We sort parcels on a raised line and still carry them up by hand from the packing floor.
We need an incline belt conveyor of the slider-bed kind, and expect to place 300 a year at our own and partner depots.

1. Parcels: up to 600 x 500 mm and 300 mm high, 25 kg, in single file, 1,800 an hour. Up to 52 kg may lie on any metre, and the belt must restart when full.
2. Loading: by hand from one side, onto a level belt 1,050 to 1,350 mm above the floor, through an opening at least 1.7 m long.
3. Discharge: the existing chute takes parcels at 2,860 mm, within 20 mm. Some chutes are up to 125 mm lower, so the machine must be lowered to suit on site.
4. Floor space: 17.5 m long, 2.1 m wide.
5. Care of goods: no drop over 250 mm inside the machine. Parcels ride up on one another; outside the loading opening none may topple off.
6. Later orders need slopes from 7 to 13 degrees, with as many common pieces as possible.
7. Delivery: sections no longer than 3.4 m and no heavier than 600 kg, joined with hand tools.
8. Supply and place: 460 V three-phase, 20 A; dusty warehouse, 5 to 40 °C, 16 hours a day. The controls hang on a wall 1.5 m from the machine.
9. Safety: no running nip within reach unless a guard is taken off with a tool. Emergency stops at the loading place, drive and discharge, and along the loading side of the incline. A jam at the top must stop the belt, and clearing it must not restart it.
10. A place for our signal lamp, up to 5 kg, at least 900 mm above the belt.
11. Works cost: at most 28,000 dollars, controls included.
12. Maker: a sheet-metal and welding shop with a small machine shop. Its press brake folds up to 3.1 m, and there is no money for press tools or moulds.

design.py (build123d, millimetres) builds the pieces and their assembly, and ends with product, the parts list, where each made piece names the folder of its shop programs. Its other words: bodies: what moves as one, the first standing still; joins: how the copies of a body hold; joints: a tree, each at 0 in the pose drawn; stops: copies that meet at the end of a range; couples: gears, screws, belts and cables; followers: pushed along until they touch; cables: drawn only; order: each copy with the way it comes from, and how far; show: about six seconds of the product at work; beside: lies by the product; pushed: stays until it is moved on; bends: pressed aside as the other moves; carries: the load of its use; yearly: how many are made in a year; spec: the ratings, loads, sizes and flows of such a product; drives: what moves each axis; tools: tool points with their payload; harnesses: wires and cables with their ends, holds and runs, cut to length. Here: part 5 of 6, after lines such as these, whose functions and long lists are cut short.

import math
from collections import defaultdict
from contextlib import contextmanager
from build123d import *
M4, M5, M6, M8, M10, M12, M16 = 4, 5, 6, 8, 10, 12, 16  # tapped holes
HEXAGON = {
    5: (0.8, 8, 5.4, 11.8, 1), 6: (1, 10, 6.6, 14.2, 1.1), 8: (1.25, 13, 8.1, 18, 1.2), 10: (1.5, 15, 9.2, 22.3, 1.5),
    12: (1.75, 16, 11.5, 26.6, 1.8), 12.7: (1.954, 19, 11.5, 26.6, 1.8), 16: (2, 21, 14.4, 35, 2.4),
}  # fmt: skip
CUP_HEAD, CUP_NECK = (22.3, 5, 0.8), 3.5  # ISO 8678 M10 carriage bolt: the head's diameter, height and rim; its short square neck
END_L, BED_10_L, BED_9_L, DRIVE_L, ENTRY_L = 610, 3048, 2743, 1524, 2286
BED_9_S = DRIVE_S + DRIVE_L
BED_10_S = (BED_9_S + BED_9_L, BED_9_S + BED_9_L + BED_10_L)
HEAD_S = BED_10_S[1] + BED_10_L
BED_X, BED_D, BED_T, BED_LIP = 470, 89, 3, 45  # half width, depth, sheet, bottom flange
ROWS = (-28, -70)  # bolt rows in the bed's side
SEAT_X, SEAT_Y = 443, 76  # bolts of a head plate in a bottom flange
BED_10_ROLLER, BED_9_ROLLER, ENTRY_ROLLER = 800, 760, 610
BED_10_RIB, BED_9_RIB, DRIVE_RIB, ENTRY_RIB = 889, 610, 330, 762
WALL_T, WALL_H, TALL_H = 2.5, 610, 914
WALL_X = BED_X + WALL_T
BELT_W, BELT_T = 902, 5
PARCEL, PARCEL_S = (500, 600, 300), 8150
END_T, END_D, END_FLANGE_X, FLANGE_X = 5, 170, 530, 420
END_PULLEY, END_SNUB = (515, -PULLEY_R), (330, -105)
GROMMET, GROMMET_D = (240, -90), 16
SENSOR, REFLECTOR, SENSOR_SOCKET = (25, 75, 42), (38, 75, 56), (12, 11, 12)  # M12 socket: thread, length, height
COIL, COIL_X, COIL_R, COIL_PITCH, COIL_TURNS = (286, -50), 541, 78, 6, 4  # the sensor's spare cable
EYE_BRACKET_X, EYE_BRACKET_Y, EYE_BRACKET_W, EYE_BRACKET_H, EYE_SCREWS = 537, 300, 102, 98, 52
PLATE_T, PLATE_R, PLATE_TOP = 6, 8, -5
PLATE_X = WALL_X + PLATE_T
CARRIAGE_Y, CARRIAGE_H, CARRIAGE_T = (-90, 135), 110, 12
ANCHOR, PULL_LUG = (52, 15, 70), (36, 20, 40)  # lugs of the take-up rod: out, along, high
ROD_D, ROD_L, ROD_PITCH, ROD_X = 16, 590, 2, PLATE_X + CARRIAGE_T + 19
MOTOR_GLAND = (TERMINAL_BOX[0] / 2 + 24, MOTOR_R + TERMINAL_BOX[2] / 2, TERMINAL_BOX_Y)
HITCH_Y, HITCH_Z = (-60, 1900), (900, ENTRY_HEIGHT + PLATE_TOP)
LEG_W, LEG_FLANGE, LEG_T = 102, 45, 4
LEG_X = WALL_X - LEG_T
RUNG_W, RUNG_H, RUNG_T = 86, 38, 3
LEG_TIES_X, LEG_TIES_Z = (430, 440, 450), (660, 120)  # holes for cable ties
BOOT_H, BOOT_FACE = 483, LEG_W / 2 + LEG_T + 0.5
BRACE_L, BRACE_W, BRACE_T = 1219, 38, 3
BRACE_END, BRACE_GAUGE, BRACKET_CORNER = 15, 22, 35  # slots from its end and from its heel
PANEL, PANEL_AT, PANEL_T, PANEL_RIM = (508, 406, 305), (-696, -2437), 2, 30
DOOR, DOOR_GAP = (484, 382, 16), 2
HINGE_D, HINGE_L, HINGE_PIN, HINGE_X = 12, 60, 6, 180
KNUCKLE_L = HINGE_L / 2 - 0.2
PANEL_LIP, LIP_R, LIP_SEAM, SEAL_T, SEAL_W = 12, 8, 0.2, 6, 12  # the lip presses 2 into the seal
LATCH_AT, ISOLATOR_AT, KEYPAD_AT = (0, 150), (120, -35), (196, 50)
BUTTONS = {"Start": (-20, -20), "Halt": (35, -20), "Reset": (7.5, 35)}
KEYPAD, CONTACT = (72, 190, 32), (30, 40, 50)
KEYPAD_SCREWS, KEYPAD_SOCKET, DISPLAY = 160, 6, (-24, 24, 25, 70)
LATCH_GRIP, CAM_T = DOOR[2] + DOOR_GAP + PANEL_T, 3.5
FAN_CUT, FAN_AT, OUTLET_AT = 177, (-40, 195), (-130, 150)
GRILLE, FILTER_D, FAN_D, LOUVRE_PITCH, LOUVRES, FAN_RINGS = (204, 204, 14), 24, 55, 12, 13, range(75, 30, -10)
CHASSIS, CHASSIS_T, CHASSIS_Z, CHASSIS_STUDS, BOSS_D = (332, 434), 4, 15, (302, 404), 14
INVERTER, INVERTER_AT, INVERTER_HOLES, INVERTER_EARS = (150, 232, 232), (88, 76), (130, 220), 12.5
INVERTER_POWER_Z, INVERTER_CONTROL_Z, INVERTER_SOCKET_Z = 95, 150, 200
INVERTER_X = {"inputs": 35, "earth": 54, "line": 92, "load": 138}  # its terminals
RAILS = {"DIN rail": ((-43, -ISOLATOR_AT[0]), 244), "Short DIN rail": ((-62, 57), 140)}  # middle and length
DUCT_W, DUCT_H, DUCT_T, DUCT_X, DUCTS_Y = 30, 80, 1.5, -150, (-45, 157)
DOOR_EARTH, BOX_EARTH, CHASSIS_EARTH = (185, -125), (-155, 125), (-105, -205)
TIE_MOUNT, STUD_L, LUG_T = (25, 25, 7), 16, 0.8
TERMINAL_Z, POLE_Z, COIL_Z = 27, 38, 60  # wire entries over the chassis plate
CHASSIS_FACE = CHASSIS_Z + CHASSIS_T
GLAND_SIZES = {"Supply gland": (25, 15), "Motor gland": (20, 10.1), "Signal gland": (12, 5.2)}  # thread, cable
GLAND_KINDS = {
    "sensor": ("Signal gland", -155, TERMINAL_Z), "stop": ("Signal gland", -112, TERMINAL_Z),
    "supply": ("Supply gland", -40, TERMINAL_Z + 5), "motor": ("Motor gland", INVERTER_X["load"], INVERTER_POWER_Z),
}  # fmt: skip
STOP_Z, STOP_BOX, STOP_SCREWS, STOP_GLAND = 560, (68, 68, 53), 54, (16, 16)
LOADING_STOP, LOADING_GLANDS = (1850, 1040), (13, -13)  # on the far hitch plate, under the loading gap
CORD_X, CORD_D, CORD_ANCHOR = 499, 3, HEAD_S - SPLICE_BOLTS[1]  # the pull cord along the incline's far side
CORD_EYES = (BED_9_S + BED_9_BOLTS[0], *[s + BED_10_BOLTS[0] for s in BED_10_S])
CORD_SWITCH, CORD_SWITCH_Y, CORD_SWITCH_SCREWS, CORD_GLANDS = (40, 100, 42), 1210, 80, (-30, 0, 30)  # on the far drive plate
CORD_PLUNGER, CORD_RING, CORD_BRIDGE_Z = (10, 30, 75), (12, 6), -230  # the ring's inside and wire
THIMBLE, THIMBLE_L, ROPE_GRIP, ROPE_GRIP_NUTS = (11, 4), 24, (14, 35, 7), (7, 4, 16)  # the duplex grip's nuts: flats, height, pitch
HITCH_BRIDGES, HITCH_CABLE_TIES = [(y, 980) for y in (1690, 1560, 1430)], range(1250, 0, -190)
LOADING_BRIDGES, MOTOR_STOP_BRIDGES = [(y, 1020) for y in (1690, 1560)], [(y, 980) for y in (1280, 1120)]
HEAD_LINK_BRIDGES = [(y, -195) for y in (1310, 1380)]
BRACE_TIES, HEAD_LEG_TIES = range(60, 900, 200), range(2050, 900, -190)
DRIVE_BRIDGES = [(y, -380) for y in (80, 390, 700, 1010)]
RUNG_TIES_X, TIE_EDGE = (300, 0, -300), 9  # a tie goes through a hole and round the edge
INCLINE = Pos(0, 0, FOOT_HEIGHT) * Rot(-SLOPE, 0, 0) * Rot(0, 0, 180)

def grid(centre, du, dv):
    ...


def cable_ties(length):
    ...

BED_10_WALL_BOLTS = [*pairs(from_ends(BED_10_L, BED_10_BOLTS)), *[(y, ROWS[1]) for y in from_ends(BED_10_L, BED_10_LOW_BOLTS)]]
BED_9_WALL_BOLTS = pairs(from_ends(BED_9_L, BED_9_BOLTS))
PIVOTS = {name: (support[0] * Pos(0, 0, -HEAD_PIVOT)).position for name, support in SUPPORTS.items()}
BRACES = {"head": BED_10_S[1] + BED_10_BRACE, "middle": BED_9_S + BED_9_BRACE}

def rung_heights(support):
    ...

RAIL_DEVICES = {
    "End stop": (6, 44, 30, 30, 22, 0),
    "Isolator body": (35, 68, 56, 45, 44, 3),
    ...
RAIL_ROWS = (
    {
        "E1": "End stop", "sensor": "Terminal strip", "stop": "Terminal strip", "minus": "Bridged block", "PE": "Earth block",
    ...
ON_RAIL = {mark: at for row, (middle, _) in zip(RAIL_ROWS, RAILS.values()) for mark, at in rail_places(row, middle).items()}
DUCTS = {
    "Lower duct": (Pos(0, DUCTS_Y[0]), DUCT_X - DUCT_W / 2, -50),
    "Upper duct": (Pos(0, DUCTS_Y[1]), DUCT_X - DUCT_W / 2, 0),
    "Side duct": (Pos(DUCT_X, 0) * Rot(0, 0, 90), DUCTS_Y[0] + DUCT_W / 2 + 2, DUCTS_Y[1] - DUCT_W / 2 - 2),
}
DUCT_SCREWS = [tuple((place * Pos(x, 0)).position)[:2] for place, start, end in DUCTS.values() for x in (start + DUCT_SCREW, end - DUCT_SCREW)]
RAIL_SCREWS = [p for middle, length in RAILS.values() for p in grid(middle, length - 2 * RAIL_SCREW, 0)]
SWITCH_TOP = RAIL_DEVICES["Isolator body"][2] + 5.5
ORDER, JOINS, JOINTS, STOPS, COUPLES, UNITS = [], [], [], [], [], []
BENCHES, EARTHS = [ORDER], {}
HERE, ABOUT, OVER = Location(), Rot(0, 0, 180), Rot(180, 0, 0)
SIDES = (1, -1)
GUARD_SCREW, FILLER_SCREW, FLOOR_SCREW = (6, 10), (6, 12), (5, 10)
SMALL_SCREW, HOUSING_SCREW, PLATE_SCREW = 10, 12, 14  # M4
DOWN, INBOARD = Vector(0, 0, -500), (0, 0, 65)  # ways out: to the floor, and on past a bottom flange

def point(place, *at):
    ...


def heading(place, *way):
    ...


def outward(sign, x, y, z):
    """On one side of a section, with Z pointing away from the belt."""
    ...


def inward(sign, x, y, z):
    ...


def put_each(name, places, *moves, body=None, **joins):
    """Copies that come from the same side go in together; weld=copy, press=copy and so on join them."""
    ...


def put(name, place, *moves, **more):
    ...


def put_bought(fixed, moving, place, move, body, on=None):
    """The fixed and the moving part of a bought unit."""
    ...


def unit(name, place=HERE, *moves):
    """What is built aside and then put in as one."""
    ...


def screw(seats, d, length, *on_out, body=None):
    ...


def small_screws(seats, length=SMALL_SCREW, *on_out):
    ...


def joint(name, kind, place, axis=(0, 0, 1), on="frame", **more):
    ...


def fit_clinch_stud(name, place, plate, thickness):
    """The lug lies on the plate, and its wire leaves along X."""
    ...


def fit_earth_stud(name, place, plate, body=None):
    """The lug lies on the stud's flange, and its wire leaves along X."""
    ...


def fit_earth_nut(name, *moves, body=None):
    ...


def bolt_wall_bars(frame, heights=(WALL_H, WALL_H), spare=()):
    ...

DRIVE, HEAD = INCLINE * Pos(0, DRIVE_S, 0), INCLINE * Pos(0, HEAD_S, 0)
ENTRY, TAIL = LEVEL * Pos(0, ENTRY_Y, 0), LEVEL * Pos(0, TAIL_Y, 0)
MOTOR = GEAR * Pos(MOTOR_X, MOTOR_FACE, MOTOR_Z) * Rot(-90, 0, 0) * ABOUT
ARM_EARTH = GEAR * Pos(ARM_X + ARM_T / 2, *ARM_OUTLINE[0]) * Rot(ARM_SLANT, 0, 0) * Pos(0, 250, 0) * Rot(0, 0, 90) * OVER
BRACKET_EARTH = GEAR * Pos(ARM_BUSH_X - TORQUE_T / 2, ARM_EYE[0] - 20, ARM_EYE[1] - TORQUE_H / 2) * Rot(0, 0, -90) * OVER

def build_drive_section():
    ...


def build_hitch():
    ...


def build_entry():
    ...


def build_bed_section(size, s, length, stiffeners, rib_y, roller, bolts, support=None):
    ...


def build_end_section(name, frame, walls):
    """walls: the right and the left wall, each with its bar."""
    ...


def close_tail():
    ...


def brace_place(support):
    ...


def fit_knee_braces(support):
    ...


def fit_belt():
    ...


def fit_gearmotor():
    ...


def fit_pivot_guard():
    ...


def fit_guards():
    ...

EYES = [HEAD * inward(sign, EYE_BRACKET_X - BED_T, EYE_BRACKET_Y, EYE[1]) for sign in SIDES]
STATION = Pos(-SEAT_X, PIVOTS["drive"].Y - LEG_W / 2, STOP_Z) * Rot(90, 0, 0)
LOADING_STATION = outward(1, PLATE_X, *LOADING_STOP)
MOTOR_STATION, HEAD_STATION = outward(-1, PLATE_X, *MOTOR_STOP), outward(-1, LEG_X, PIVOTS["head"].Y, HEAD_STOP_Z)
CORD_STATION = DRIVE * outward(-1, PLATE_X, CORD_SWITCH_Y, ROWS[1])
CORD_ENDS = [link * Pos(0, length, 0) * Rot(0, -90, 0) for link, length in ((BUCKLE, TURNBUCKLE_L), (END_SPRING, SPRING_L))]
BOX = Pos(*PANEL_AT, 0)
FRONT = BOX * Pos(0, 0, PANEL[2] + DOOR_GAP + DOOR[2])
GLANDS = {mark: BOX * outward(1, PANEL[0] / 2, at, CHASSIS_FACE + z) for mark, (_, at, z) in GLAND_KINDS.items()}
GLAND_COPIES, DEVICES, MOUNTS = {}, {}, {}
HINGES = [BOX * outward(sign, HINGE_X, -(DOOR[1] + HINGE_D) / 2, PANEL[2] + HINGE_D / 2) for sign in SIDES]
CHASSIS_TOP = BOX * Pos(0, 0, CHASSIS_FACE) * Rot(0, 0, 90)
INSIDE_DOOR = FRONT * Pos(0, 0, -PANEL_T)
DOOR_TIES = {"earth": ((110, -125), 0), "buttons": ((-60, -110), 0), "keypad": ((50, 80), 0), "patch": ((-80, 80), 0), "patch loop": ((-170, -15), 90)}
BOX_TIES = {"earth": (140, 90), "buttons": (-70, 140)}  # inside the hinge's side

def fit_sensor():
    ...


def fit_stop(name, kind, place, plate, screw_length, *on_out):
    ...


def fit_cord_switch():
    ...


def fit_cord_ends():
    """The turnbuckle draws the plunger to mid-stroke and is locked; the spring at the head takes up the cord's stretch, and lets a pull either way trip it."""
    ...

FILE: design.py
def pull_cord():
    """Coated wire rope, from grip to grip through the eye nuts; pulled or slack, it stops the belt."""
    first, last = (point(end, 0, THIMBLE_L, 0) for end in CORD_ENDS)
    line = [("pull cord", first), *[("frame", point(INCLINE, -CORD_X, s, ROWS[1])) for s in CORD_EYES], ("frame", last)]
    return {"d": CORD_D, "finish": "#c4221c plastic", "through": [[*each, heading(INCLINE, 0, 1, 0)] for each in line]}


def fit_rail_device(mark, name, rail):
    place = CHASSIS_TOP * Pos(*ON_RAIL[mark], 2)
    if mark == "Q0":
        pair = put_bought(name, "Isolator shaft", place, (0, 0, 20), "main switch")
        joint("main switch", "hinge", place * Pos(0, 0, SWITCH_TOP), range=[0, 90], holds_by=pair)
        DEVICES[mark] = pair[0]
    else:
        DEVICES[mark] = put(name, place, (0, 0, 20))
    JOINS.append([DEVICES[mark], rail, "snap"])


def fit_chassis():
    with unit("chassis", BOX, (0, 0, PANEL[2] + PANEL_LIP)):
        plate = put("Chassis plate", CHASSIS_TOP * Pos(0, 0, -CHASSIS_T))
        fit_clinch_stud("chassis", CHASSIS_TOP * Pos(CHASSIS_EARTH), plate, CHASSIS_T)
        fit_earth_nut("chassis")
        rails = [put(name, CHASSIS_TOP * Pos(middle), (0, 0, 20)) for name, (middle, _) in RAILS.items()]
        put("Inverter", CHASSIS_TOP * Pos(INVERTER_AT), (0, 0, 20))
        for name, (place, *_) in DUCTS.items():
            put(name, CHASSIS_TOP * place, (0, 0, 20))
        seats = ((RAIL_SCREWS, 1), (grid(INVERTER_AT, *INVERTER_HOLES), 3), (DUCT_SCREWS, DUCT_T))
        small_screws([CHASSIS_TOP * Pos(*p, z) for places, z in seats for p in places])
        for rail, row in zip(rails, RAIL_ROWS):
            for mark, name in row.items():
                fit_rail_device(mark, name, rail)
    screw([CHASSIS_TOP * Pos(*p, 0) for p in grid((0, 0), *CHASSIS_STUDS)], *GUARD_SCREW)


def fit_door():
    name, shut = "panel door", FRONT * Pos(0, 0, -DOOR[2])
    with unit(name, BOX, (0, -15, 0), (0, 0, 60)):
        door = put("Panel door", shut, body=name)
        put_each("Door knuckle", [hinge * Pos(0, 0, HINGE_L / 2 - KNUCKLE_L) for hinge in HINGES], (0, -30, 0), body=name, weld=door)
        fit_earth_stud("door", INSIDE_DOOR * Pos(DOOR_EARTH) * ABOUT * OVER, door, body=name)
        fit_earth_nut("door", body=name)
        for hold, (at, turn) in DOOR_TIES.items():
            place = INSIDE_DOOR * Pos(at) * Rot(0, 0, turn) * OVER
            MOUNTS[hold] = put("Tie mount", place, (0, 0, 20), body=name, glue=door), place
        put("Door seal", FRONT * Pos(0, 0, -PANEL_T - SEAL_T), (0, 0, -20), body=name, glue=door)
        put("Keypad", FRONT * Pos(*KEYPAD_AT, 0), (0, 0, 20), body=name)
        put_each("Screw M4x10", [FRONT * Pos(*p, -PANEL_T) * OVER for p in grid(KEYPAD_AT, 0, KEYPAD_SCREWS)], (0, 0, 20), body=name)
        place = FRONT * Pos(*ISOLATOR_AT, 0)
        pair = put_bought("Isolator plate", "Isolator handle", place, (0, 0, 20), "isolator", name)
        put("Isolator nut", place * Pos(0, 0, -PANEL_T) * OVER, (0, 0, 30), body=name)
        joint("isolator", "hinge", place, on=name, range=[0, 90], holds_by=pair)
        for button, at in BUTTONS.items():
            place, body = FRONT * Pos(*at, 0), f"{button.lower()} button"
            pair = put_bought(f"{button} barrel", f"{button} cap", place, (0, 0, 20), body, name)
            put(f"{button} contact", place, (0, 0, -20), body=name)
            joint(body, "slide", place, (0, 0, -1), name, range=[0, 4], holds_by=pair)  # the head's own spring brings it back
        place = FRONT * Pos(*LATCH_AT, 0)
        pair = put_bought("Latch barrel", "Latch plug", place, (0, 0, 30), "latch", name)
        put("Latch nut", place * Pos(0, 0, -PANEL_T) * OVER, (0, 0, 30), body=name)
        put("Latch cam", place, (0, 0, -10), body="latch")
        put("Screw M4x10", place * Pos(0, 0, -LATCH_GRIP - CAM_T) * OVER, (0, 0, 20), body="latch")
        joint("latch", "hinge", place, on=name, range=[0, 90], holds_by=pair)
    BENCHES[-1][-1]["turn"] = {"at": point(BOX, 0, PANEL[1] / 2 - PANEL_RIM, PANEL[2] - PANEL_T), "axis": [1, 0, 0], "angle": -4}  # hooks the cam under the rim
    for k, hinge in enumerate(HINGES):
        put("Hinge pin", hinge * Pos(0, 0, -HINGE_L / 2), (0, 0, HINGE_L + 10), press=f"Box knuckle-{k + 1}")
    joint(name, "hinge", Pos(HINGES[0].position), (1, 0, 0), range=[0, 180], after={"latch": 90}, holds_by="hand")


def build_panel():
    up = Vector(0, 0, PANEL[2])
    with unit("control panel", HERE, (0, 0, 100), (-600, 0, 0)):
        box = put("Panel box", BOX)
        put_each("Chassis boss", [CHASSIS_TOP * Pos(*p, -CHASSIS_FACE) for p in grid((0, 0), *CHASSIS_STUDS)], up, weld=box)
        with unit("panel front", BOX, up):
            front = put("Panel front", BOX, weld=box)
            fit_clinch_stud("box", BOX * inward(1, PANEL[0] / 2 - PANEL_T, *BOX_EARTH) * ABOUT, front, PANEL_T)
        put("Panel lip", BOX * Pos(0, 0, PANEL[2]), (0, 0, 20), weld=front)
        put_each("Box knuckle", [hinge * Pos(0, 0, -HINGE_L / 2) for hinge in HINGES], (0, -30, 0), weld=front)
        for hold, (x, z) in BOX_TIES.items():
            place = BOX * Pos(x, PANEL_T - PANEL[1] / 2, z) * Rot(-90, 0, 0)
            MOUNTS[f"box {hold}"] = put("Tie mount", place, (0, 0, 40), up, glue=box), place
        fit_chassis()
        fit_earth_nut("box", (0, 0, 20), up)
        for mark, (kind, *_) in GLAND_KINDS.items():
            GLAND_COPIES[mark] = put(kind, GLANDS[mark], (0, 0, 20))
            put(f"Gland nut M{GLAND_SIZES[kind][0]}", GLANDS[mark] * Pos(0, 0, -PANEL_T) * OVER, (0, 0, 35), up)
        put("Outlet filter", BOX * Pos(OUTLET_AT[0], PANEL[1] / 2, OUTLET_AT[1]) * Rot(-90, 0, 90), (0, 0, 30), snap=box)
        for name, (place, *_) in DUCTS.items():
            put(f"{name} cover", CHASSIS_TOP * place, up, snap=f"{name}-1")
        put("Filter fan", BOX * outward(1, PANEL[0] / 2, *FAN_AT) * Rot(0, 0, 90), (0, 0, 90), snap=front)
        fit_door()


build_drive_section()
build_hitch()
build_entry()
build_end_section("tail", TAIL, [("Far tail wall", "Wall bar"), ("Near tail wall", "Tall wall bar")])
close_tail()
build_bed_section("9 ft", BED_9_S, BED_9_L, 3, BED_9_RIB, BED_9_ROLLER, BED_9_WALL_BOLTS)
for start, under in zip(BED_10_S, ("middle", "upper")):
    build_bed_section("10 ft", start, BED_10_L, 4, BED_10_RIB, BED_10_ROLLER, BED_10_WALL_BOLTS, under)
build_end_section("head", HEAD, [("Near head wall", "Wall bar"), ("Far head wall", "Wall bar")])
bolt_wall_bars(HEAD)
for braced in BRACES:
    fit_knee_braces(braced)
fit_cord_switch()
fit_cord_ends()
fit_belt()
fit_gearmotor()
fit_pivot_guard()
fit_stop("emergency stop", "Stop", STATION, LEG_T, HOUSING_SCREW, Vector(150, 0, 0), Vector(0, -200, 0))
fit_stop("motor side stop", "Side stop", MOTOR_STATION, PLATE_T, PLATE_SCREW, INBOARD, DOWN)
fit_stop("head stop", "Side stop", HEAD_STATION, LEG_T, HOUSING_SCREW, INBOARD, DOWN)
fit_stop("loading stop", "Loading stop", LOADING_STATION, PLATE_T, PLATE_SCREW, INBOARD, DOWN)
fit_guards()
fit_sensor()
build_panel()
put("Parcel", INCLINE * Pos(0, PARCEL_S, BELT_T), (0, 0, WALL_H), body="parcel")
# The belt carries the parcel by friction, and it leaves over the head pulley
joint("parcel", "slide", INCLINE * Pos(0, PARCEL_S, BELT_T), (0, 1, 0), range=[0, HEAD_S + END_PULLEY[0] - PARCEL_S], loose=True)

# ---------------------------------------------------------------- wiring

# Supply: 460 V three-phase, 12 A. The cord ends on isolator Q0's shrouded terminals, so nothing else is live when it is off; on to breaker Q1 (C16) and the inverter, in 4 mm2.
# Motor, 10 A: screened 4 x 2.5 mm2, unbroken from the inverter's terminals; the glands at both ends earth its screen all round.
# Control: breaker Q2 (C2) feeds power supply G1, 24 V 5 A; its 2 A fuse F1 feeds safety relay K2, jam timer K3, fan and sensor.
# In series on both channels of K2, 4 x 0.34 mm2: the stop on the drive's leg, the pull cord, the stops at head, loading gap and gearmotor side, and K3.
# K2's contact 13-14 takes the run command away at once, and the inverter brakes; after 1 s, 37-38 and 47-48 open its two safe-torque-off channels.
# K2 closes again only on the reset button (S33-S34, monitored), and the belt then still waits for Start.
# Halt and start buttons: fed through K2 to the inverter's inputs DI1 and DI2, three-wire.
# Jam sensor, 4 x 0.34 mm2: it holds K3's input B1 high while its beam is clear, and so does the inverter's contact RC-RB while the belt stands.
# Blocked for 8 s of running (a parcel passes in 1 s), K3 opens 15-18 and 25-28, and K2 drops and stays out: clearing the beam starts nothing.
# A parcel that merely stands in the beam trips nothing, and every start gives it the whole 8 s to leave.
# Earth: from the cord to the earth block, and on to inverter and motor, power supply, the 0 V block and the studs of chassis plate, box and door; from the gearmotor to the frame.
NEAR_DRIVE_LEG, NEAR_DRIVE_BOOT, UPPER_DRIVE_RUNG, UPPER_HITCH_RUNG, LOWEST_HEAD_RUNG = "Drive leg-2", "Short boot-4", "Rung-3", "Rung-5", "Rung-16"
LEG_FOOT = Pos(-SEAT_X, PIVOTS["drive"].Y, 0)
INNER_LANE, OUTER_LANE = sum(LEG_TIES_X[:2]) / 2, sum(LEG_TIES_X[1:]) / 2
LOOP, LOOP_X, LOOP_RADII, LOOP_STEP = (308, -29), 548, (104, 125), 20  # the first, wide turn; degrees from point to point
CORD_LAY = [
    (-320, -2478, 42), (-190, -2495, 12), (-23, -2600, 8), (159, -2768, 8), (405, -2632, 8), (540, -2460, 8), (672, -2330, 8), (638, -2084, 8), (456, -1979, 8),
    (230, -2130, 8), (70, -2400, 8), (200, -2640, 8), (400, -2480, 8), (420, -2220, 8), (250, -2250, 8), (180, -2440, 8), (270, -2500, 8),
]  # fmt: skip
# The spare cable that lets the panel hang on a wall lies in hanks on the floor: middle, radius, first angle, turns
HANKS = {"motor": ((-70, -1930), 215, 90, 2.45), "stop": ((-600, -2000), 160, 0, 3), "sensor": ((-600, -2000), 170, 0, 3)}
POWER_CORES = ("brown", "black", "grey", "green-yellow")
SIGNAL_CORES, SIGNAL_D = ("brown", "white", "blue", "black"), GLAND_SIZES["Signal gland"][1]


def tie(copy, place, at, along):
    return {"tie": copy, "at": point(place, *at), "along": heading(place, *along)}


def numbered(name, holds):
    return {f"{name} {k + 1}": hold for k, hold in enumerate(holds)}


def taut(holds):
    """The part of a run that is drawn straight from hold to hold."""
    first, *others = holds
    run = [first]
    for name in others:
        run += [round(math.dist(holds[run[-1]]["at"], holds[name]["at"])) + 0.2, name]
    return run


def cores(nets, colours, amps):
    return [[net, str(k + 1), str(k + 1), colours[k], amps * (net != "PE")] for k, net in enumerate(nets)]


def hank(name, d):
    """Clockwise, each turn on the last."""
    (x, y), r, first, turns = HANKS[name]
    return [point(Pos(x, y, (d + 0.4) * (0.5 + turn / 360)) * Rot(0, 0, first - turn), r, 0, 0) for turn in range(0, round(360 * turns) + 1, LOOP_STEP)]


def dressed(start, *via):
    """A run that is bent by hand along its points."""
    return {"via": [start, 0, *via], "dressed": True}


def gland_hold(name):
    return {"by": GLAND_COPIES[name], "at": point(GLANDS[name], 0, 0, 5), "along": heading(GLANDS[name], 0, 0, 1)}


def field_cable(name, end, terminals, holds, runs, kind, d, nets, colours, amps):
    """A cable from something on the conveyor, through its gland, to its terminals in the panel."""
    gland = gland_hold(name)
    return {
        "name": f"{name.capitalize()} cable",
        "ends": {name: end, "panel": terminals},
        "holds": {**holds, "gland": gland},
        "runs": [*runs, ["gland", round(math.dist(gland["at"], terminals["at"])) + 3, "panel"]],
        "cables": [{"kind": kind, "d": d, "from": name, "to": "panel", "cores": cores(nets, colours, amps)}],
    }


def leg_ties(x, face, d):
    """On the near leg of the drive's upper support and on its boot; face is 1 behind them and -1 in front."""
    places = zip(("leg", "boot"), (NEAR_DRIVE_LEG, NEAR_DRIVE_BOOT), (LEG_W / 2, BOOT_FACE), LEG_TIES_Z)
    return {name: tie(copy, LEG_FOOT, (SEAT_X - x, face * (y + d / 2), z), (0, 0, 1)) for name, copy, y, z in places}


def motor_cable():
    d = GLAND_SIZES["Motor gland"][1]
    end = {"on": "Motor case-1", "by": "lead", "at": point(MOTOR, *MOTOR_GLAND), "out": heading(MOTOR, 1, 0, 0)}
    sweep = [point(DRIVE, *p) for p in ((615, 830, -150), (575, 1000, -340), (500, 1130, -540))]
    floor = [point(LEG_FOOT, *p) for p in ((-2, 61, 50), (10, 170, 6), (160, 230, 6), (300, -121, 6))]
    spare = ["boot", 4620, *floor, *hank("motor", d), point(GLANDS["motor"], 85, 75, 300), point(GLANDS["motor"], 0, 0, 130), "gland"]
    runs, terminals = [["motor", 770, *sweep, "leg", 543, "boot"], spare], inverter_row("load", INVERTER_POWER_Z, "1 2 3 4", 11)
    return field_cable("motor", end, terminals, leg_ties(OUTER_LANE, 1, d), runs, "4x2.5 screened cable", d, ("U", "V", "W", "PE"), POWER_CORES, 10)


def to_signal_gland(name, out):
    """Along the panel's end, under the thick cables, and up into the gland."""
    gland, low = GLANDS[name], CHASSIS_FACE + TERMINAL_Z - 3
    corner = PANEL[1] / 2 - GLAND_KINDS[name][1]
    return [*[point(gland, *p) for p in ((low, corner + 30, out), (low, 55, out), (0, 0, out - 15))], "gland"]


def stop_cable():
    d = SIGNAL_D
    end = {"on": "Stop station-1", "by": "lead", "at": point(STATION, 0, -STOP_BOX[1] / 2 - STOP_GLAND[1], STOP_BOX[2] / 2), "out": [0, 0, -1]}
    floor = [point(LEG_FOOT, *p) for p in ((-2, -58, 60), (0, -140, 3))]
    runs = [["stop", 395, "boot"], dressed("boot", *floor, *hank("stop", d), *to_signal_gland("stop", 75))]
    holds, terminals = {"boot": leg_ties(OUTER_LANE, -1, d)["boot"]}, device_row("stop", -1, TERMINAL_Z, "1 2 3 4")
    return field_cable("stop", end, terminals, holds, runs, "4x0.34 cable", d, ("S11", "S12", "S21", "S22"), SIGNAL_CORES, 0.1)


def bed_ties(sign, end=HEAD_S):
    """Up the incline as far as end, on the edge of a bottom flange."""
    beds = (("Bed 9 ft-1", BED_9_S, BED_9_L), ("Bed 10 ft-1", BED_10_S[0], BED_10_L), ("Bed 10 ft-2", BED_10_S[1], BED_10_L))
    return [tie(copy, INCLINE, (sign * (BED_X - BED_LIP - 3), s + y, -BED_D - 1), (0, 1, 0)) for copy, s, length in beds for y in cable_ties(length) if s + y < end]


def rung_edge(support, which):
    return Pos(0, PIVOTS[support].Y, rung_heights(support)[which] - RUNG_H)


def rung_ties(copy, edge):
    """Behind a rung, from the far side to the near."""
    return numbered("rung", [tie(copy, edge, (x, (RUNG_W + SIGNAL_D) / 2, SIGNAL_D / 2), (1, 0, 0)) for x in RUNG_TIES_X])


def plate_ties(name, copy, frame, x, places):
    return numbered(name, [tie(copy, frame, (x, *p), (0, 1, 0)) for p in places])


def stop_entry(copy, place, at=(0, 0, -STOP_GLAND[1]), out=(0, 0, -1), row=(0, 0, 1)):
    """The cores go on through the gland to the contact blocks."""
    return {"on": copy, "by": "screw", "at": point(place, *at), "out": heading(place, *out), "row": list(row), "pitch": 1.6}


CORD_ENTRIES = [stop_entry("Cord switch-1", CORD_STATION, (-CORD_SWITCH[0] / 2 - STOP_GLAND[1], y, STOP_GLAND[0] / 2 + 3), (-1, 0, 0), (1, 0, 0)) for y in CORD_GLANDS]
CORD_RISERS = [tie("Far drive plate-1", DRIVE, (-PLATE_X - SIGNAL_D / 2, CORD_SWITCH_Y + y, CORD_BRIDGE_Z), (0, 0, 1)) for y in CORD_GLANDS[:2]]
LOADING_ENTRIES = [stop_entry("Loading stop station-1", LOADING_STATION, (x, 0, -STOP_GLAND[1])) for x in LOADING_GLANDS]


def stop_harness(name, nets, ends, holds, run):
    """Two cores carry each channel out and back."""
    cable = {"kind": "4x0.34 cable", "d": SIGNAL_D, "from": run[0], "to": run[-1], "cores": cores(nets.split(), SIGNAL_CORES, 0.1)}
    return {"name": name, "after": "Loading stop station-1", "ends": ends, "holds": holds, "runs": [run], "cables": [cable]}


def cord_link():
    """From the cord switch behind a rung to the station on the drive's leg."""
    rung = rung_edge("drive", -1)
    behind = rung_ties(UPPER_DRIVE_RUNG, rung)
    run = ["cord", 122, "riser", 430, point(rung, WALL_X + 15, 120, 60), *taut(behind), 340, point(rung, 40 - SEAT_X, 15, -100), "drive"]
    ends = {"cord": CORD_ENTRIES[1], "drive": stop_entry("Stop station-1", STATION)}
    return stop_harness("Cord link", "S11A S12 S21A S22", ends, {"riser": CORD_RISERS[1], **behind}, run)

def head_link():
    """From the cord switch under the beds' far flanges, down knee brace and far leg, and behind the lowest rung to the head's station."""
    rung, brace, face = rung_edge("head", 0), brace_place("head"), PIVOTS["head"].Y + (LEG_W + SIGNAL_D) / 2
    plate = plate_ties("plate", "Far drive plate-1", DRIVE, -PLATE_X - SIGNAL_D / 2, HEAD_LINK_BRIDGES)
    under = numbered("bed", bed_ties(-1, BRACES["head"]))
    slant = numbered("brace", [tie("Far knee brace-1", brace, (-LEG_X - BRACE_W / 3, y, -BRACE_GAUGE - SIGNAL_D / 2), (0, 1, 0)) for y in BRACE_TIES])
    down = numbered("leg", [tie("Far head leg-1", HERE, (OUTER_LANE, face, z), (0, 0, 1)) for z in HEAD_LEG_TIES])
    behind = rung_ties(LOWEST_HEAD_RUNG, rung)
    past_guard = point(DRIVE, -PLATE_X - SIGNAL_D, DRIVE_L + 20, -BED_D - 30)
    run = ["cord", 130, *taut(plate), 345, past_guard, *taut(under), 235, *taut(slant), 210, *taut(down), 220, *taut(behind), 180, "head"]
    ends = {"cord": CORD_ENTRIES[2], "head": stop_entry("Side stop station-2", HEAD_STATION)}
    return stop_harness("Head link", "S11B S11C S21B S21C", ends, {**plate, **under, **slant, **down, **behind}, run)


def stop_link():
    """From the loading gap inside the far hitch plate and outside the far drive plate to the cord switch."""
    web = plate_ties("web", "Far hitch plate-1", HERE, WALL_X - SIGNAL_D / 2, HITCH_BRIDGES)
    hitch = plate_ties("hitch", "Far hitch plate-1", HERE, FLANGE_X + SIGNAL_D / 2, [(y, HITCH_Z[0] + PLATE_T + SIGNAL_D / 2) for y in HITCH_CABLE_TIES])
    plate = plate_ties("plate", "Far drive plate-1", DRIVE, -PLATE_X - SIGNAL_D / 2, DRIVE_BRIDGES)
    over_tie = [[FLANGE_X, HITCH_Y[0] - 20, HITCH_Z[0] + 12], point(DRIVE, -PLATE_X - 10, -40, DRIVE_BRIDGES[0][1] + 25)]
    run = ["loading", 200, *taut(web), 210, *taut(hitch), 605, *over_tie, *taut(plate), 255, "riser", 122, "cord"]
    ends = {"loading": LOADING_ENTRIES[0], "cord": CORD_ENTRIES[0]}
    return stop_harness("Stop link", "S11C S12 S21C S22", ends, {**web, **hitch, **plate, "riser": CORD_RISERS[0]}, run)


def side_link():
    """From the loading gap behind the hitch's upper rung to the station on the gearmotor's side."""
    rung = rung_edge("hitch", -1)
    far = plate_ties("far", "Far hitch plate-1", HERE, WALL_X - SIGNAL_D / 2, LOADING_BRIDGES)
    behind = rung_ties(UPPER_HITCH_RUNG, rung)
    near = plate_ties("near", "Near hitch plate-1", HERE, SIGNAL_D / 2 - WALL_X, MOTOR_STOP_BRIDGES)
    down, up = (point(rung, sign * (FLANGE_X - 20), RUNG_W / 2 + 15, 110) for sign in SIDES)
    run = ["loading", 195, *taut(far), 355, down, *taut(behind), 390, up, *taut(near), 190, "side"]
    ends = {"loading": LOADING_ENTRIES[1], "side": stop_entry("Side stop station-1", MOTOR_STATION)}
    return stop_harness("Side link", "S11D S12 S21D S22", ends, {**far, **behind, **near}, run)


def wound(x, centre, half_length, half_height, turn):
    return x, centre[0] + half_length * math.cos(math.radians(turn)), centre[1] - half_height * math.sin(math.radians(turn))


def sensor_cable():
    d = SIGNAL_D
    end = {"on": "Sensor-1", "by": "M12 4", "at": point(EYES[0], 0, SENSOR[1] / 2 + SENSOR_SOCKET[1], SENSOR_SOCKET[2]), "out": heading(HEAD, 0, 1, 0), "row": [1, 0, 0]}
    loop = [wound(LOOP_X, LOOP, *LOOP_RADII, turn) for turn in range(0, 301, LOOP_STEP)]
    coil = [wound(COIL_X, COIL, *[COIL_R - COIL_PITCH * turn / 360] * 2, turn) for turn in range(0, 360 * COIL_TURNS + 90, LOOP_STEP)]
    under = numbered("bed", bed_ties(1)[::-1])
    holds = {
        "coil": tie("Sensor bracket-1", HEAD, (EYE_BRACKET_X + 3, EYE_BRACKET_Y, EYE_BRACKET_H - 2), (0, 1, 0)),
        "grommet": {"by": "Grommet-1", "at": point(HEAD, WALL_X - END_T / 2, *GROMMET), "along": [1, 0, 0]},
        **under,
        **leg_ties(INNER_LANE, 1, d),
    }
    drop = ["sensor", 612, *[point(HEAD, *p) for p in loop[:-3]], "coil"]
    spare = {"via": ["coil", 2000, *[point(HEAD, *p) for p in (loop[-1], *coil)], "grommet"], "dressed": True}
    run = ["grommet", 425, point(HEAD, FLANGE_X - 5, GROMMET[0] - 60, GROMMET[1]), *taut(under)]
    run += [905, *[point(LEG_FOOT, *p) for p in ((30, -280, 1200), (32, -240, 880), (40, -60, 770), (32, 50, 750))], "leg", 543, "boot"]
    floor = [point(LEG_FOOT, *p) for p in ((8, 60, 70), (65, 64, 20), (65, -120, 3), (13, -280, 3))]
    runs = [drop, spare, run, dressed("boot", *floor, *hank("sensor", d), *to_signal_gland("sensor", 90))]
    terminals = device_row("sensor", -1, TERMINAL_Z, "1 2 3 4")
    return field_cable("sensor", end, terminals, holds, runs, "4x0.34 yellow cable", d, ("+24V", "TEACH", "0V", "BEAM"), SIGNAL_CORES, 0.05)


def supply_cord():
    """H07RN-F 4G4; its jacket ends just inside the gland, and its cores go straight to isolator and earth block."""
    (x, y, z), nets = CORD_LAY[-1], ("L1", "L2", "L3", "PE")
    ends = {
        "supply": {"by": "open", "at": [x + 60, y, z], "out": [-1, 0, 0]},
        "jacket": {"by": "strip", "at": point(GLANDS["supply"], 0, 0, -35), "along": [1, 0, 0]},
        "Q0": device_row("Q0", -1, POLE_Z, "1 3 5"),
        "PE": earth_way(5),
    }
    wires = zip(nets, ("Q0.1", "Q0.3", "Q0.5", "PE.1"), POWER_CORES)
    return {
        "name": "Supply cable",
        "ends": ends,
        "holds": {"gland": gland_hold("supply")},
        "runs": [["supply", 4090, *[list(p) for p in CORD_LAY[::-1]], "gland"], ["gland", 40, "jacket"], dressed("jacket", "Q0"), dressed("jacket", "PE")],
        "cables": [{"kind": "4x4 rubber cable", "d": GLAND_SIZES["Supply gland"][1], "from": "supply", "to": "jacket", "cores": cores(nets, POWER_CORES, 12)}],
        "wires": [[net, f"jacket.{k + 1}", end, f"4 mm2 {colour} flex 600 V", 12 * (net != "PE")] for k, (net, end, colour) in enumerate(wires)],
    }


# Inside the panel. Points are over the chassis plate. The ducts at the left carry only 24 V; the short mains links lie at the right.
GATES = defaultdict(list, {("Lower duct", 1): [(DUCT_X, DUCT_W)], ("Upper duct", -1): [(DUCT_X, DUCT_W)]})
GATE_W, SIGNAL_Z = 12, 55
INVERTER_FACE = INVERTER_AT[1] - INVERTER[1] / 2 + INVERTER_EARS
MAINS, EARTH, SIGNAL = "4 mm2 black flex 600 V", "4 mm2 green-yellow flex 600 V", "0.75 mm2 blue flex 600 V"
CONTROL_MAINS, CONTROL_EARTH = "1.5 mm2 black flex 600 V", "1.5 mm2 green-yellow flex 600 V"


def terminal_row(copy, place, at, out, pins, pitch):
    """Ferrules side by side; pins are the terminals' marks."""
    row = Vector(abs(out[1]), abs(out[0]))
    spots = {pin: point(place, *Vector(at) + row * pitch * (k - (len(pins.split()) - 1) / 2)) for k, pin in enumerate(pins.split())}
    return {"on": copy, "by": "ferrule", "at": point(place, *at), "out": heading(place, *out), "pins": spots}


def device_row(mark, face, z, pins):
    """Terminals on the upper (1) or lower (-1) face of something on a rail."""
    (x, y), (width, height, *_, ways) = ON_RAIL[mark], RAIL_DEVICES[DEVICES[mark].rpartition("-")[0]]
    return terminal_row(DEVICES[mark], CHASSIS_TOP, (x, y + face * height / 2, z), (0, face, 0), pins, width / ways)


def inverter_row(name, z, pins, pitch):
    return terminal_row("Inverter-1", CHASSIS_TOP, (INVERTER_X[name], INVERTER_FACE, z), (0, -1, 0), pins, pitch)


def earth_x(way):
    width, *_, ways = RAIL_DEVICES["Earth block"]
    return ON_RAIL["PE"][0] + width / ways * (way - (ways + 1) / 2)


def earth_way(way):
    """One terminal on the earth block's lower face."""
    return terminal_row(DEVICES["PE"], CHASSIS_TOP, (earth_x(way), ON_RAIL["PE"][1] - RAIL_DEVICES["Earth block"][1] / 2, TERMINAL_Z), (0, -1, 0), "1", 0)


def earth_lug(name):
    copy, place = EARTHS[name]
    return {"on": copy, "by": "ring M6", "at": point(place, 0, 0, 0), "out": heading(place, 1, 0, 0), "row": heading(place, 0, 0, 1)}


def mount_tie(name, d):
    return tie(*MOUNTS[name], (0, 0, TIE_MOUNT[2] + d / 2), (1, 0, 0))


def on_chassis(*points):
    return [point(CHASSIS_TOP, *p) for p in points]


def on_door(*points):
    return [point(INSIDE_DOOR, *p) for p in points]


def breakout(*at):
    return {"at": point(CHASSIS_TOP, *at), "along": heading(CHASSIS_TOP, 1, 0, 0)}


def hinge_side(d):
    """Where a bundle lies that is tied to the box's hinge side."""
    return PANEL_T + TIE_MOUNT[2] + d / 2 - PANEL[1] / 2


class Loom:
    """Wires that lie in the ducts at height z, and leave them at breakouts."""

    def __init__(self, name, z):
        self.name, self.z, self.ends, self.runs = name, z, {}, []
        self.holds = {"foot": breakout(DUCT_X, DUCTS_Y[0], z)}
        self.breakouts = {"Lower duct": {DUCT_X: []}, "Upper duct": {}}

    def dress(self, *via):
        self.runs.append(dressed(*via))

    def branch(self, name, duct, *points):
        """From an end or a hold by the points into a duct."""
        (x, y, _), places = points[-1], self.breakouts[duct]
        GATES[duct, 1 if y > DUCTS[duct][0].position.Y else -1].append((x, GATE_W))
        places.setdefault(next((at for at in places if abs(at - x) <= 8), x), []).append([name, *on_chassis(*points)])

    def device(self, name, mark, face, z, pins):
        (x, y), height = ON_RAIL[mark], RAIL_DEVICES[DEVICES[mark].rpartition("-")[0]][1]
        y += face * (height / 2 + 18)
        self.ends[name] = device_row(mark, face, z, pins)
        self.branch(name, "Lower duct" if y < sum(DUCTS_Y) / 2 else "Upper duct", (x, y, z))

    def trunk(self, duct, *points):
        """From the foot of the side duct past each breakout; the last branch is its end."""
        start, places = "foot", sorted(self.breakouts[duct])
        for x in places:
            hold, branches, name = breakout(x, DUCTS[duct][0].position.Y, self.z), self.breakouts[duct][x], f"breakout {len(self.holds)}"
            if x == places[-1] and len(branches) == 1:
                self.dress(*branches[0], hold["at"], start)
                continue
            if x != DUCT_X:
                self.holds[name] = hold
                self.runs.append({**dressed(start, *points, name), "in": "Side duct-1" if points else f"{duct}-1"})
                start, points = name, ()
            for branch in branches:
                self.dress(*branch, start)

    def harness(self, wires):
        self.trunk("Lower duct")
        self.trunk("Upper duct", *on_chassis((DUCT_X, DUCTS_Y[1], self.z)))
        return {"name": self.name, "ends": self.ends, "holds": self.holds, "runs": self.runs, "wires": wires}


def phases(nets, start, start_pins, end, end_pins, wire=MAINS, amps=12):
    return [[net, f"{start}.{a}", f"{end}.{b}", wire, amps] for net, a, b in zip(nets.split(), start_pins.split(), end_pins.split())]


def mains_links():
    """Bent by hand over and under the lower rail."""
    x = {**{mark: at[0] for mark, at in ON_RAIL.items()}, **INVERTER_X}
    over, under, high = -48, -208, INVERTER_POWER_Z - 20
    switch = {
        "name": "Switch link",
        "ends": {"Q0": device_row("Q0", 1, POLE_Z, "2 4 6"), "Q1": device_row("Q1", 1, POLE_Z, "1 3 5")},
        "runs": [dressed("Q0", *on_chassis((x["Q0"], over + 8, POLE_Z), (x["Q1"], over + 8, POLE_Z)), "Q1")],
        "wires": phases("1L1 1L2 1L3", "Q0", "2 4 6", "Q1", "1 3 5"),
    }
    line = {
        "name": "Inverter feed",
        "ends": {"Q1": device_row("Q1", -1, POLE_Z, "2 4 6"), "Q2": device_row("Q2", -1, POLE_Z, "1 3"), "line": inverter_row("line", INVERTER_POWER_Z, "L1 L2 L3", 11)},
        "holds": {"tap": breakout(x["Q2"] - 22, under, POLE_Z)},
        "runs": [
            dressed("Q1", *on_chassis((x["Q1"], under, POLE_Z)), "tap"),
            dressed("Q2", *on_chassis((x["Q2"], under, POLE_Z)), "tap"),
            dressed("line", *on_chassis((x["line"], -80, INVERTER_POWER_Z), (x["line"], -140, POLE_Z), (x["line"], under, POLE_Z)), "tap"),
        ],
        "wires": [*phases("2L1 2L2 2L3", "Q1", "2 4 6", "line", "L1 L2 L3"), *phases("2L1 2L2", "Q1", "2 4", "Q2", "1 3", amps=0.5)],  # in twin ferrules
    }
    control = {
        "name": "Control feed",
        "ends": {
            "Q2": device_row("Q2", 1, POLE_Z, "2 4"),
            "G1": device_row("G1", -1, high, "PE L1 L2"),
            "PE": device_row("PE", 1, TERMINAL_Z, "1 2 3 4 5"),
            "earth": inverter_row("earth", INVERTER_POWER_Z, "PE", 0),
        },
        "holds": {"left": breakout(x["G1"], over - 8, high), "right": breakout(x["Q2"] - 25, over - 8, high)},
        "runs": [
            dressed("PE", *on_chassis((x["PE"], -66, TERMINAL_Z), (x["PE"], -66, high), (x["Q0"] - 8, -66, high)), "left"),
            dressed("G1", "left"),
            dressed("left", "right"),
            dressed("Q2", *on_chassis((x["Q2"], over, POLE_Z), (x["Q2"], over - 8, high - 5)), "right"),
            dressed("earth", *on_chassis((x["earth"], over - 8, INVERTER_POWER_Z)), "right"),
        ],
        "wires": [*phases("4L1 4L2", "Q2", "2 4", "G1", "L1 L2", CONTROL_MAINS, 0.5), ["PE", "PE.3", "G1.PE", CONTROL_EARTH, 0], ["PE", "PE.4", "earth.PE", EARTH, 0]],
    }
    return [switch, line, control]


def control_loom():
    loom = Loom("Panel control", SIGNAL_Z)
    for mark, pins in (("sensor", "1 2 3 4"), ("stop", "1 2 3 4"), ("minus", "1 2 3 4 5 6"), ("F1", "1"), ("plus", "1 2 3 4 5 6")):
        loom.device(mark, mark, 1, TERMINAL_Z, pins)
    loom.device("F1 foot", "F1", -1, TERMINAL_Z, "2")
    loom.device("plus foot", "plus", -1, TERMINAL_Z, "2 3 4 5")
    loom.device("K2 top", "K2", 1, COIL_Z, "A1 13 37 47")
    loom.device("K2 foot", "K2", -1, COIL_Z, "A2 14 38 48")
    loom.device("K2 reset", "K2", 1, POLE_Z, "S33 S34")
    loom.device("K2 stops", "K2", -1, POLE_Z, "S11 S12 S21 S22")
    loom.device("K3 top", "K3", 1, COIL_Z, "A1 B1 A2")
    loom.device("K3 first", "K3", -1, COIL_Z, "15 16 18")
    loom.device("K3 second", "K3", -1, POLE_Z, "25 26 28")
    loom.device("G1", "G1", 1, COIL_Z, "P M")
    # The inverter's inputs leave by the lower duct's open end, and cross high over the mains links.
    x, y = INVERTER_X["inputs"], DUCTS_Y[0]
    loom.ends["inputs"] = inverter_row("inputs", INVERTER_CONTROL_Z, "COM DI1 DI2 STO1 STO2 RC RB", 4)
    rise = on_chassis((x, y - 20, INVERTER_CONTROL_Z), (-40, y, INVERTER_CONTROL_Z), (-40, y, SIGNAL_Z + 5))
    loom.breakouts["Lower duct"][ON_RAIL["K3"][0]].append(["inputs", *rise])
    fan, x = (FAN_AT[0] - FAN_RINGS[0], 60 - PANEL[0] / 2, FAN_AT[1] - CHASSIS_FACE), ON_RAIL["sensor"][0]
    loom.ends["fan"] = terminal_row("Filter fan-1", CHASSIS_TOP, fan, (-1, 0, 0), "P M", 5)
    loom.branch("fan", "Lower duct", (x, fan[1], fan[2]), (x, y - 35, SIGNAL_Z + 10))
    # To the door: out of the duct's other end to a tie on the box, and in a free loop to a tie on the door.
    d, (tie_x, tie_y), (box_x, box_z) = 8, DOOR_TIES["buttons"][0], BOX_TIES["buttons"]
    loom.holds.update({"box": mount_tie("box buttons", d), "door": mount_tie("buttons", d)})
    loom.dress("box", *on_chassis((hinge_side(d), -box_x - 40, box_z - CHASSIS_FACE), (hinge_side(d), y, SIGNAL_Z)), "foot")
    loom.runs.append({"via": ["door", 425, *on_chassis((-125, 110, 280), (-160, 145, 220), (-188, 115, 140)), "box"], "cover": "spiral"})
    loom.holds["buttons"] = {"at": point(INSIDE_DOOR, tie_x + 35, tie_y, -TIE_MOUNT[2] - d / 2), "along": [1, 0, 0]}
    for (name, (x, y)), pins in zip(BUTTONS.items(), ("3 4", "1 2", "3 4")):
        loom.ends[name] = terminal_row(f"{name} contact-1", INSIDE_DOOR, (x, y - CONTACT[1] / 2, -35), (0, -1, 0), pins, 10)
        loom.dress(name, *on_door((x, tie_y + 45, -35)), "buttons")
    loom.dress("buttons", "door")
    wires = (
        ("G1+", "G1.P", "F1.1", 1), ("+24V", "F1 foot.2", "plus foot.2", 1), ("0V", "G1.M", "minus.1", 1),
        ("+24V", "plus.1", "K2 top.A1", 0.1), ("0V", "K2 foot.A2", "minus.2", 0.1),
        ("S11", "K2 stops.S11", "stop.1", 0.1), ("S12", "stop.2", "K3 first.15", 0.1), ("S12J", "K3 first.18", "K2 stops.S12", 0.1),
        ("S21", "K2 stops.S21", "stop.3", 0.1), ("S22", "stop.4", "K3 second.25", 0.1), ("S22J", "K3 second.28", "K2 stops.S22", 0.1),
        ("S33", "K2 reset.S33", "Reset.3", 0.1), ("S34", "Reset.4", "K2 reset.S34", 0.1),
        ("+24V", "plus.2", "K2 top.13", 0.02), ("SAFE", "K2 foot.14", "Halt.1", 0.02), ("RUN", "Halt.2", "Start.3", 0.02),
        ("RUN", "Start.3", "inputs.DI1", 0.01), ("START", "Start.4", "inputs.DI2", 0.01), ("0V", "inputs.COM", "minus.6", 0.07),
        ("+24V", "plus.3", "K2 top.37", 0.02), ("STO1", "K2 foot.38", "inputs.STO1", 0.02),
        ("+24V", "plus.4", "K2 top.47", 0.02), ("STO2", "K2 foot.48", "inputs.STO2", 0.02),
        ("+24V", "plus foot.3", "fan.P", 0.5), ("0V", "fan.M", "minus.4", 0.5),
        ("+24V", "plus foot.4", "sensor.1", 0.05), ("0V", "sensor.3", "minus.5", 0.05), ("BEAM", "sensor.4", "K3 top.B1", 0.01),
        ("+24V", "plus.5", "K3 top.A1", 0.03), ("0V", "K3 top.A2", "minus.3", 0.03),
        ("+24V", "plus foot.5", "inputs.RC", 0.01), ("BEAM", "inputs.RB", "sensor.4", 0.01),  # in a twin ferrule
    )  # fmt: skip
    return loom.harness([[net, start, end, SIGNAL, amps] for net, start, end, amps in wires])


def link(name, net, start, end, points, wire, amps=0):
    """One wire, bent by hand along the points."""
    return {"name": name, "ends": {"a": start, "b": end}, "runs": [dressed("a", *points, "b")], "wires": [[net, "a.1", "b.1", wire, amps]]}


def earth_links():
    """From the earth block's lower face; those to box and door pass over the signal cables."""
    y, z, d, floor = ON_RAIL["PE"][1] - 46, TERMINAL_Z, 4.2, 6 - PANEL[0] / 2
    minus, tie_z = ON_RAIL["minus"][0] - 6.3, BOX_TIES["earth"][1] - CHASSIS_FACE
    zero = terminal_row(DEVICES["minus"], CHASSIS_TOP, (minus, ON_RAIL["minus"][1] - RAIL_DEVICES["Bridged block"][1] / 2, z), (0, -1, 0), "1", 0)
    to_door = on_chassis((earth_x(2), y - 10, z), (earth_x(2), y - 10, tie_z), (hinge_side(d), y - 10, tie_z))
    to_box = on_chassis((earth_x(3), y - 25, z), (earth_x(3), y - 25, 58), (BOX_EARTH[0], floor, 58))
    to_chassis = on_chassis((earth_x(4), y, z), (earth_x(4), CHASSIS_EARTH[1], 4))
    door = link("Door earth", "PE", earth_way(2), earth_lug("door"), [], EARTH)
    door["holds"] = {"box": mount_tie("box earth", d), "door": mount_tie("earth", d)}
    door["runs"] = [dressed("a", *to_door, "box"), ["door", 425, *on_chassis((-135, -50, 270), (-165, -20, 190), (-186, -75, 95)), "box"], ["b", 67, "door"]]
    return [
        link("Control earth", "0V>PE", zero, earth_way(1), on_chassis((minus, y, z), (earth_x(1), y, z)), CONTROL_EARTH),
        door,
        link("Box earth", "PE", earth_way(3), earth_lug("box"), to_box, EARTH),
        link("Chassis earth", "PE", earth_way(4), earth_lug("chassis"), to_chassis, EARTH),
    ]


def frame_bond():
    sag = [point(stud, 45, 0, 20) for stud in (BRACKET_EARTH, ARM_EARTH)]
    return {**link("Frame bond", "PE", earth_lug("frame"), earth_lug("gearbox"), sag, EARTH), "after": "Gearbox cover-1"}


def keypad_cable():
    (x, y), d = DOOR_TIES["patch loop"][0], 4
    ends = {
        "keypad": {"on": "Keypad-1", "by": "RJ45", "at": point(FRONT, *KEYPAD_AT, -KEYPAD_SOCKET), "out": [0, 0, -1], "exit": [-1, 0, 0], "row": [0, 1, 0]},
        "inverter": {"on": "Inverter-1", "by": "RJ45", "at": point(CHASSIS_TOP, INVERTER_AT[0] - INVERTER[0] / 2, -x, INVERTER_SOCKET_Z), "out": [0, -1, 0], "row": [1, 0, 0]},
    }
    holds = {f"{name} tie": mount_tie(name, d) for name in ("keypad", "patch", "patch loop")}
    run = ["keypad", 147, "keypad tie", 131, "patch tie", 146, "patch loop tie", 425, *on_chassis((-165, -x, 240)), "inverter"]
    return {"name": "Keypad cable", "ends": ends, "holds": holds, "runs": [run], "cables": [{"kind": "Cat6 patch cable", "d": d, "from": "keypad", "to": "inverter", "amps": 0.1}]}


LOOMS = [{**each, "after": "Outlet filter-1"} for each in (*mains_links(), control_loom(), *earth_links(), keypad_cable())]


# ---------------------------------------------------------------- pieces

STEEL, STRONG, SHAFT_STEEL = "mild steel S235", "structural steel S355", "steel C45"
PANEL_STEEL, GALVANISED, RUBBER, FOAM = "steel DC01", "galvanised steel DX51D", "rubber", "foam"
GREY, YELLOW, PANEL_GREY, GEAR_GREY, ZINC = "#cfd2d3 paint", "#e0cb2a paint", "#9aa3a8 paint", "#b4b8b9 paint", "zinc steel"
BLACK, RED = "black plastic", "#c4221c plastic"
PIECES = {}


def made(material, finish, names):
    for name in names.split(", "):
        PIECES[name] = {"folder": name.lower().replace(" ", "_").replace("-", "_"), "material": material, "finish": finish}


def bought(name, what, material, finish, grams, *threads, **more):
    PIECES[name] = {"bought": what, "material": material, "finish": finish, "grams": grams, **more}
    if threads:
        PIECES[name]["threads"] = list(threads)


def thread(male, d, pitch, z0, z1, at=(0, 0), plane=Plane.XY):
    start, end = (point(plane.location, *at, z) for z in (z0, z1))
    return {"male": male, "d": d, "pitch": pitch, "from": start, "to": end}


made(STEEL, GREY, "Bed 10 ft, Bed 9 ft, Entry bed, Drive bed, Pivot bed, Hitch bed, End deck, Stiffener, Splice plate, End splice plate, Roller bracket")
made(STEEL, GREY, "Wall 10 ft, Wall 9 ft, Drive wall, Near entry wall, Far entry wall, Loading skirt, Near hitch wall, Far hitch wall")
made(STEEL, GREY, "Near head wall, Far head wall, Near tail wall, Far tail wall, Back wall, Tail filler, Chute post, Post foot, Post arm, Panel strut")
made(STEEL, GREY, "Wall bar, Tall wall bar, Low wall bar, Wall stanchion, Wall rib, Drive wall rib, Tall wall rib")
made(STEEL, GREY, "Right end plate, Left end plate, Near drive plate, Far drive plate, Near hitch plate, Far hitch plate, Pivot plate, Cross tie, Jack lug, Hitch guard tab, Tail guard tab")
made(STEEL, GREY, "Head leg, Far head leg, Upper leg, Middle leg, Drive leg, Short leg, Tail leg, Rung, Boot, Short boot, Foot, Head plate")
made(STEEL, GREY, "Near knee brace, Far knee brace, Brace bracket, Bearing plate, Anchor lug, Shaft guard, Pan hanger, Drip pan")
made(STRONG, GREY, "Torque arm, Torque bracket")
made(STRONG, ZINC, "Take-up carriage, Take-up guide, Pull lug")
made(STRONG, "steel", "Pulley shell, Pulley disc, Snub tube, Drive shell, Drive hub")
made(SHAFT_STEEL, "steel", "Drive shaft, Pulley shaft, Take-up shaft, Snub shaft, End snub shaft")
made(RUBBER, "black rubber", "Drive lagging")
made(STEEL, YELLOW, "Hitch guard, Take-up guard, Drive end guard, Drive back guard, Guard handle, Nip guard, Hitch filler")
made(STEEL, YELLOW, "Drive floor guard, Hitch floor guard, End floor guard, Tail floor guard, Pivot guard, Sensor bracket")
made(PANEL_STEEL, PANEL_GREY, "Panel box, Panel front, Panel lip, Panel door")
made(STEEL, PANEL_GREY, "Chassis boss, Box knuckle, Door knuckle")
made(GALVANISED, ZINC, "Chassis plate")
made(FOAM, "black rubber", "Door seal")
PIECES["Pull lug"]["threads"] = [thread(False, ROD_D, ROD_PITCH, -PULL_LUG[1] / 2, PULL_LUG[1] / 2, (0, ROD_X - PLATE_X - CARRIAGE_T), Plane.XZ)]

# Flange bolts and nuts: grams by length, and grams of the nut. Their serrations lock them, and earth the frame through its coat.
for size, (lengths, nut_grams) in {
    5: ({10: 4}, 0),
    6: ({10: 7, 12: 7}, 0),
    8: ({16: 16, 20: 17, 25: 19}, 7),
    10: ({20: 27, 25: 30}, 13),
    12: ({25: 44, 30: 48, 35: 51}, 22),
    16: ({40: 110, 55: 130}, 50),
}.items():
    lead = HEXAGON[size][0]
    for reach, weight in lengths.items():
        bought(f"Bolt M{size}x{reach}", f"hex flange bolt M{size} x {reach}, serrated, class 8.8, zinc plated, DIN 6921", "steel", ZINC, weight, thread(True, size, lead, -2 * lead, -reach))
    if nut_grams:
        bought(f"Nut M{size}", f"flange nut M{size}, serrated, class 8, zinc plated, DIN 6923", "steel", ZINC, nut_grams, thread(False, size, lead, 0, size))
for reach, weight in ((20, 21), (25, 24), (30, 27)):
    bought(f"Carriage bolt M10x{reach}", f"carriage bolt M10 x {reach}, short square neck, class 8.8, zinc plated, ISO 8678", "steel", ZINC, weight, thread(True, M10, 1.5, -CUP_NECK - 1, -reach))
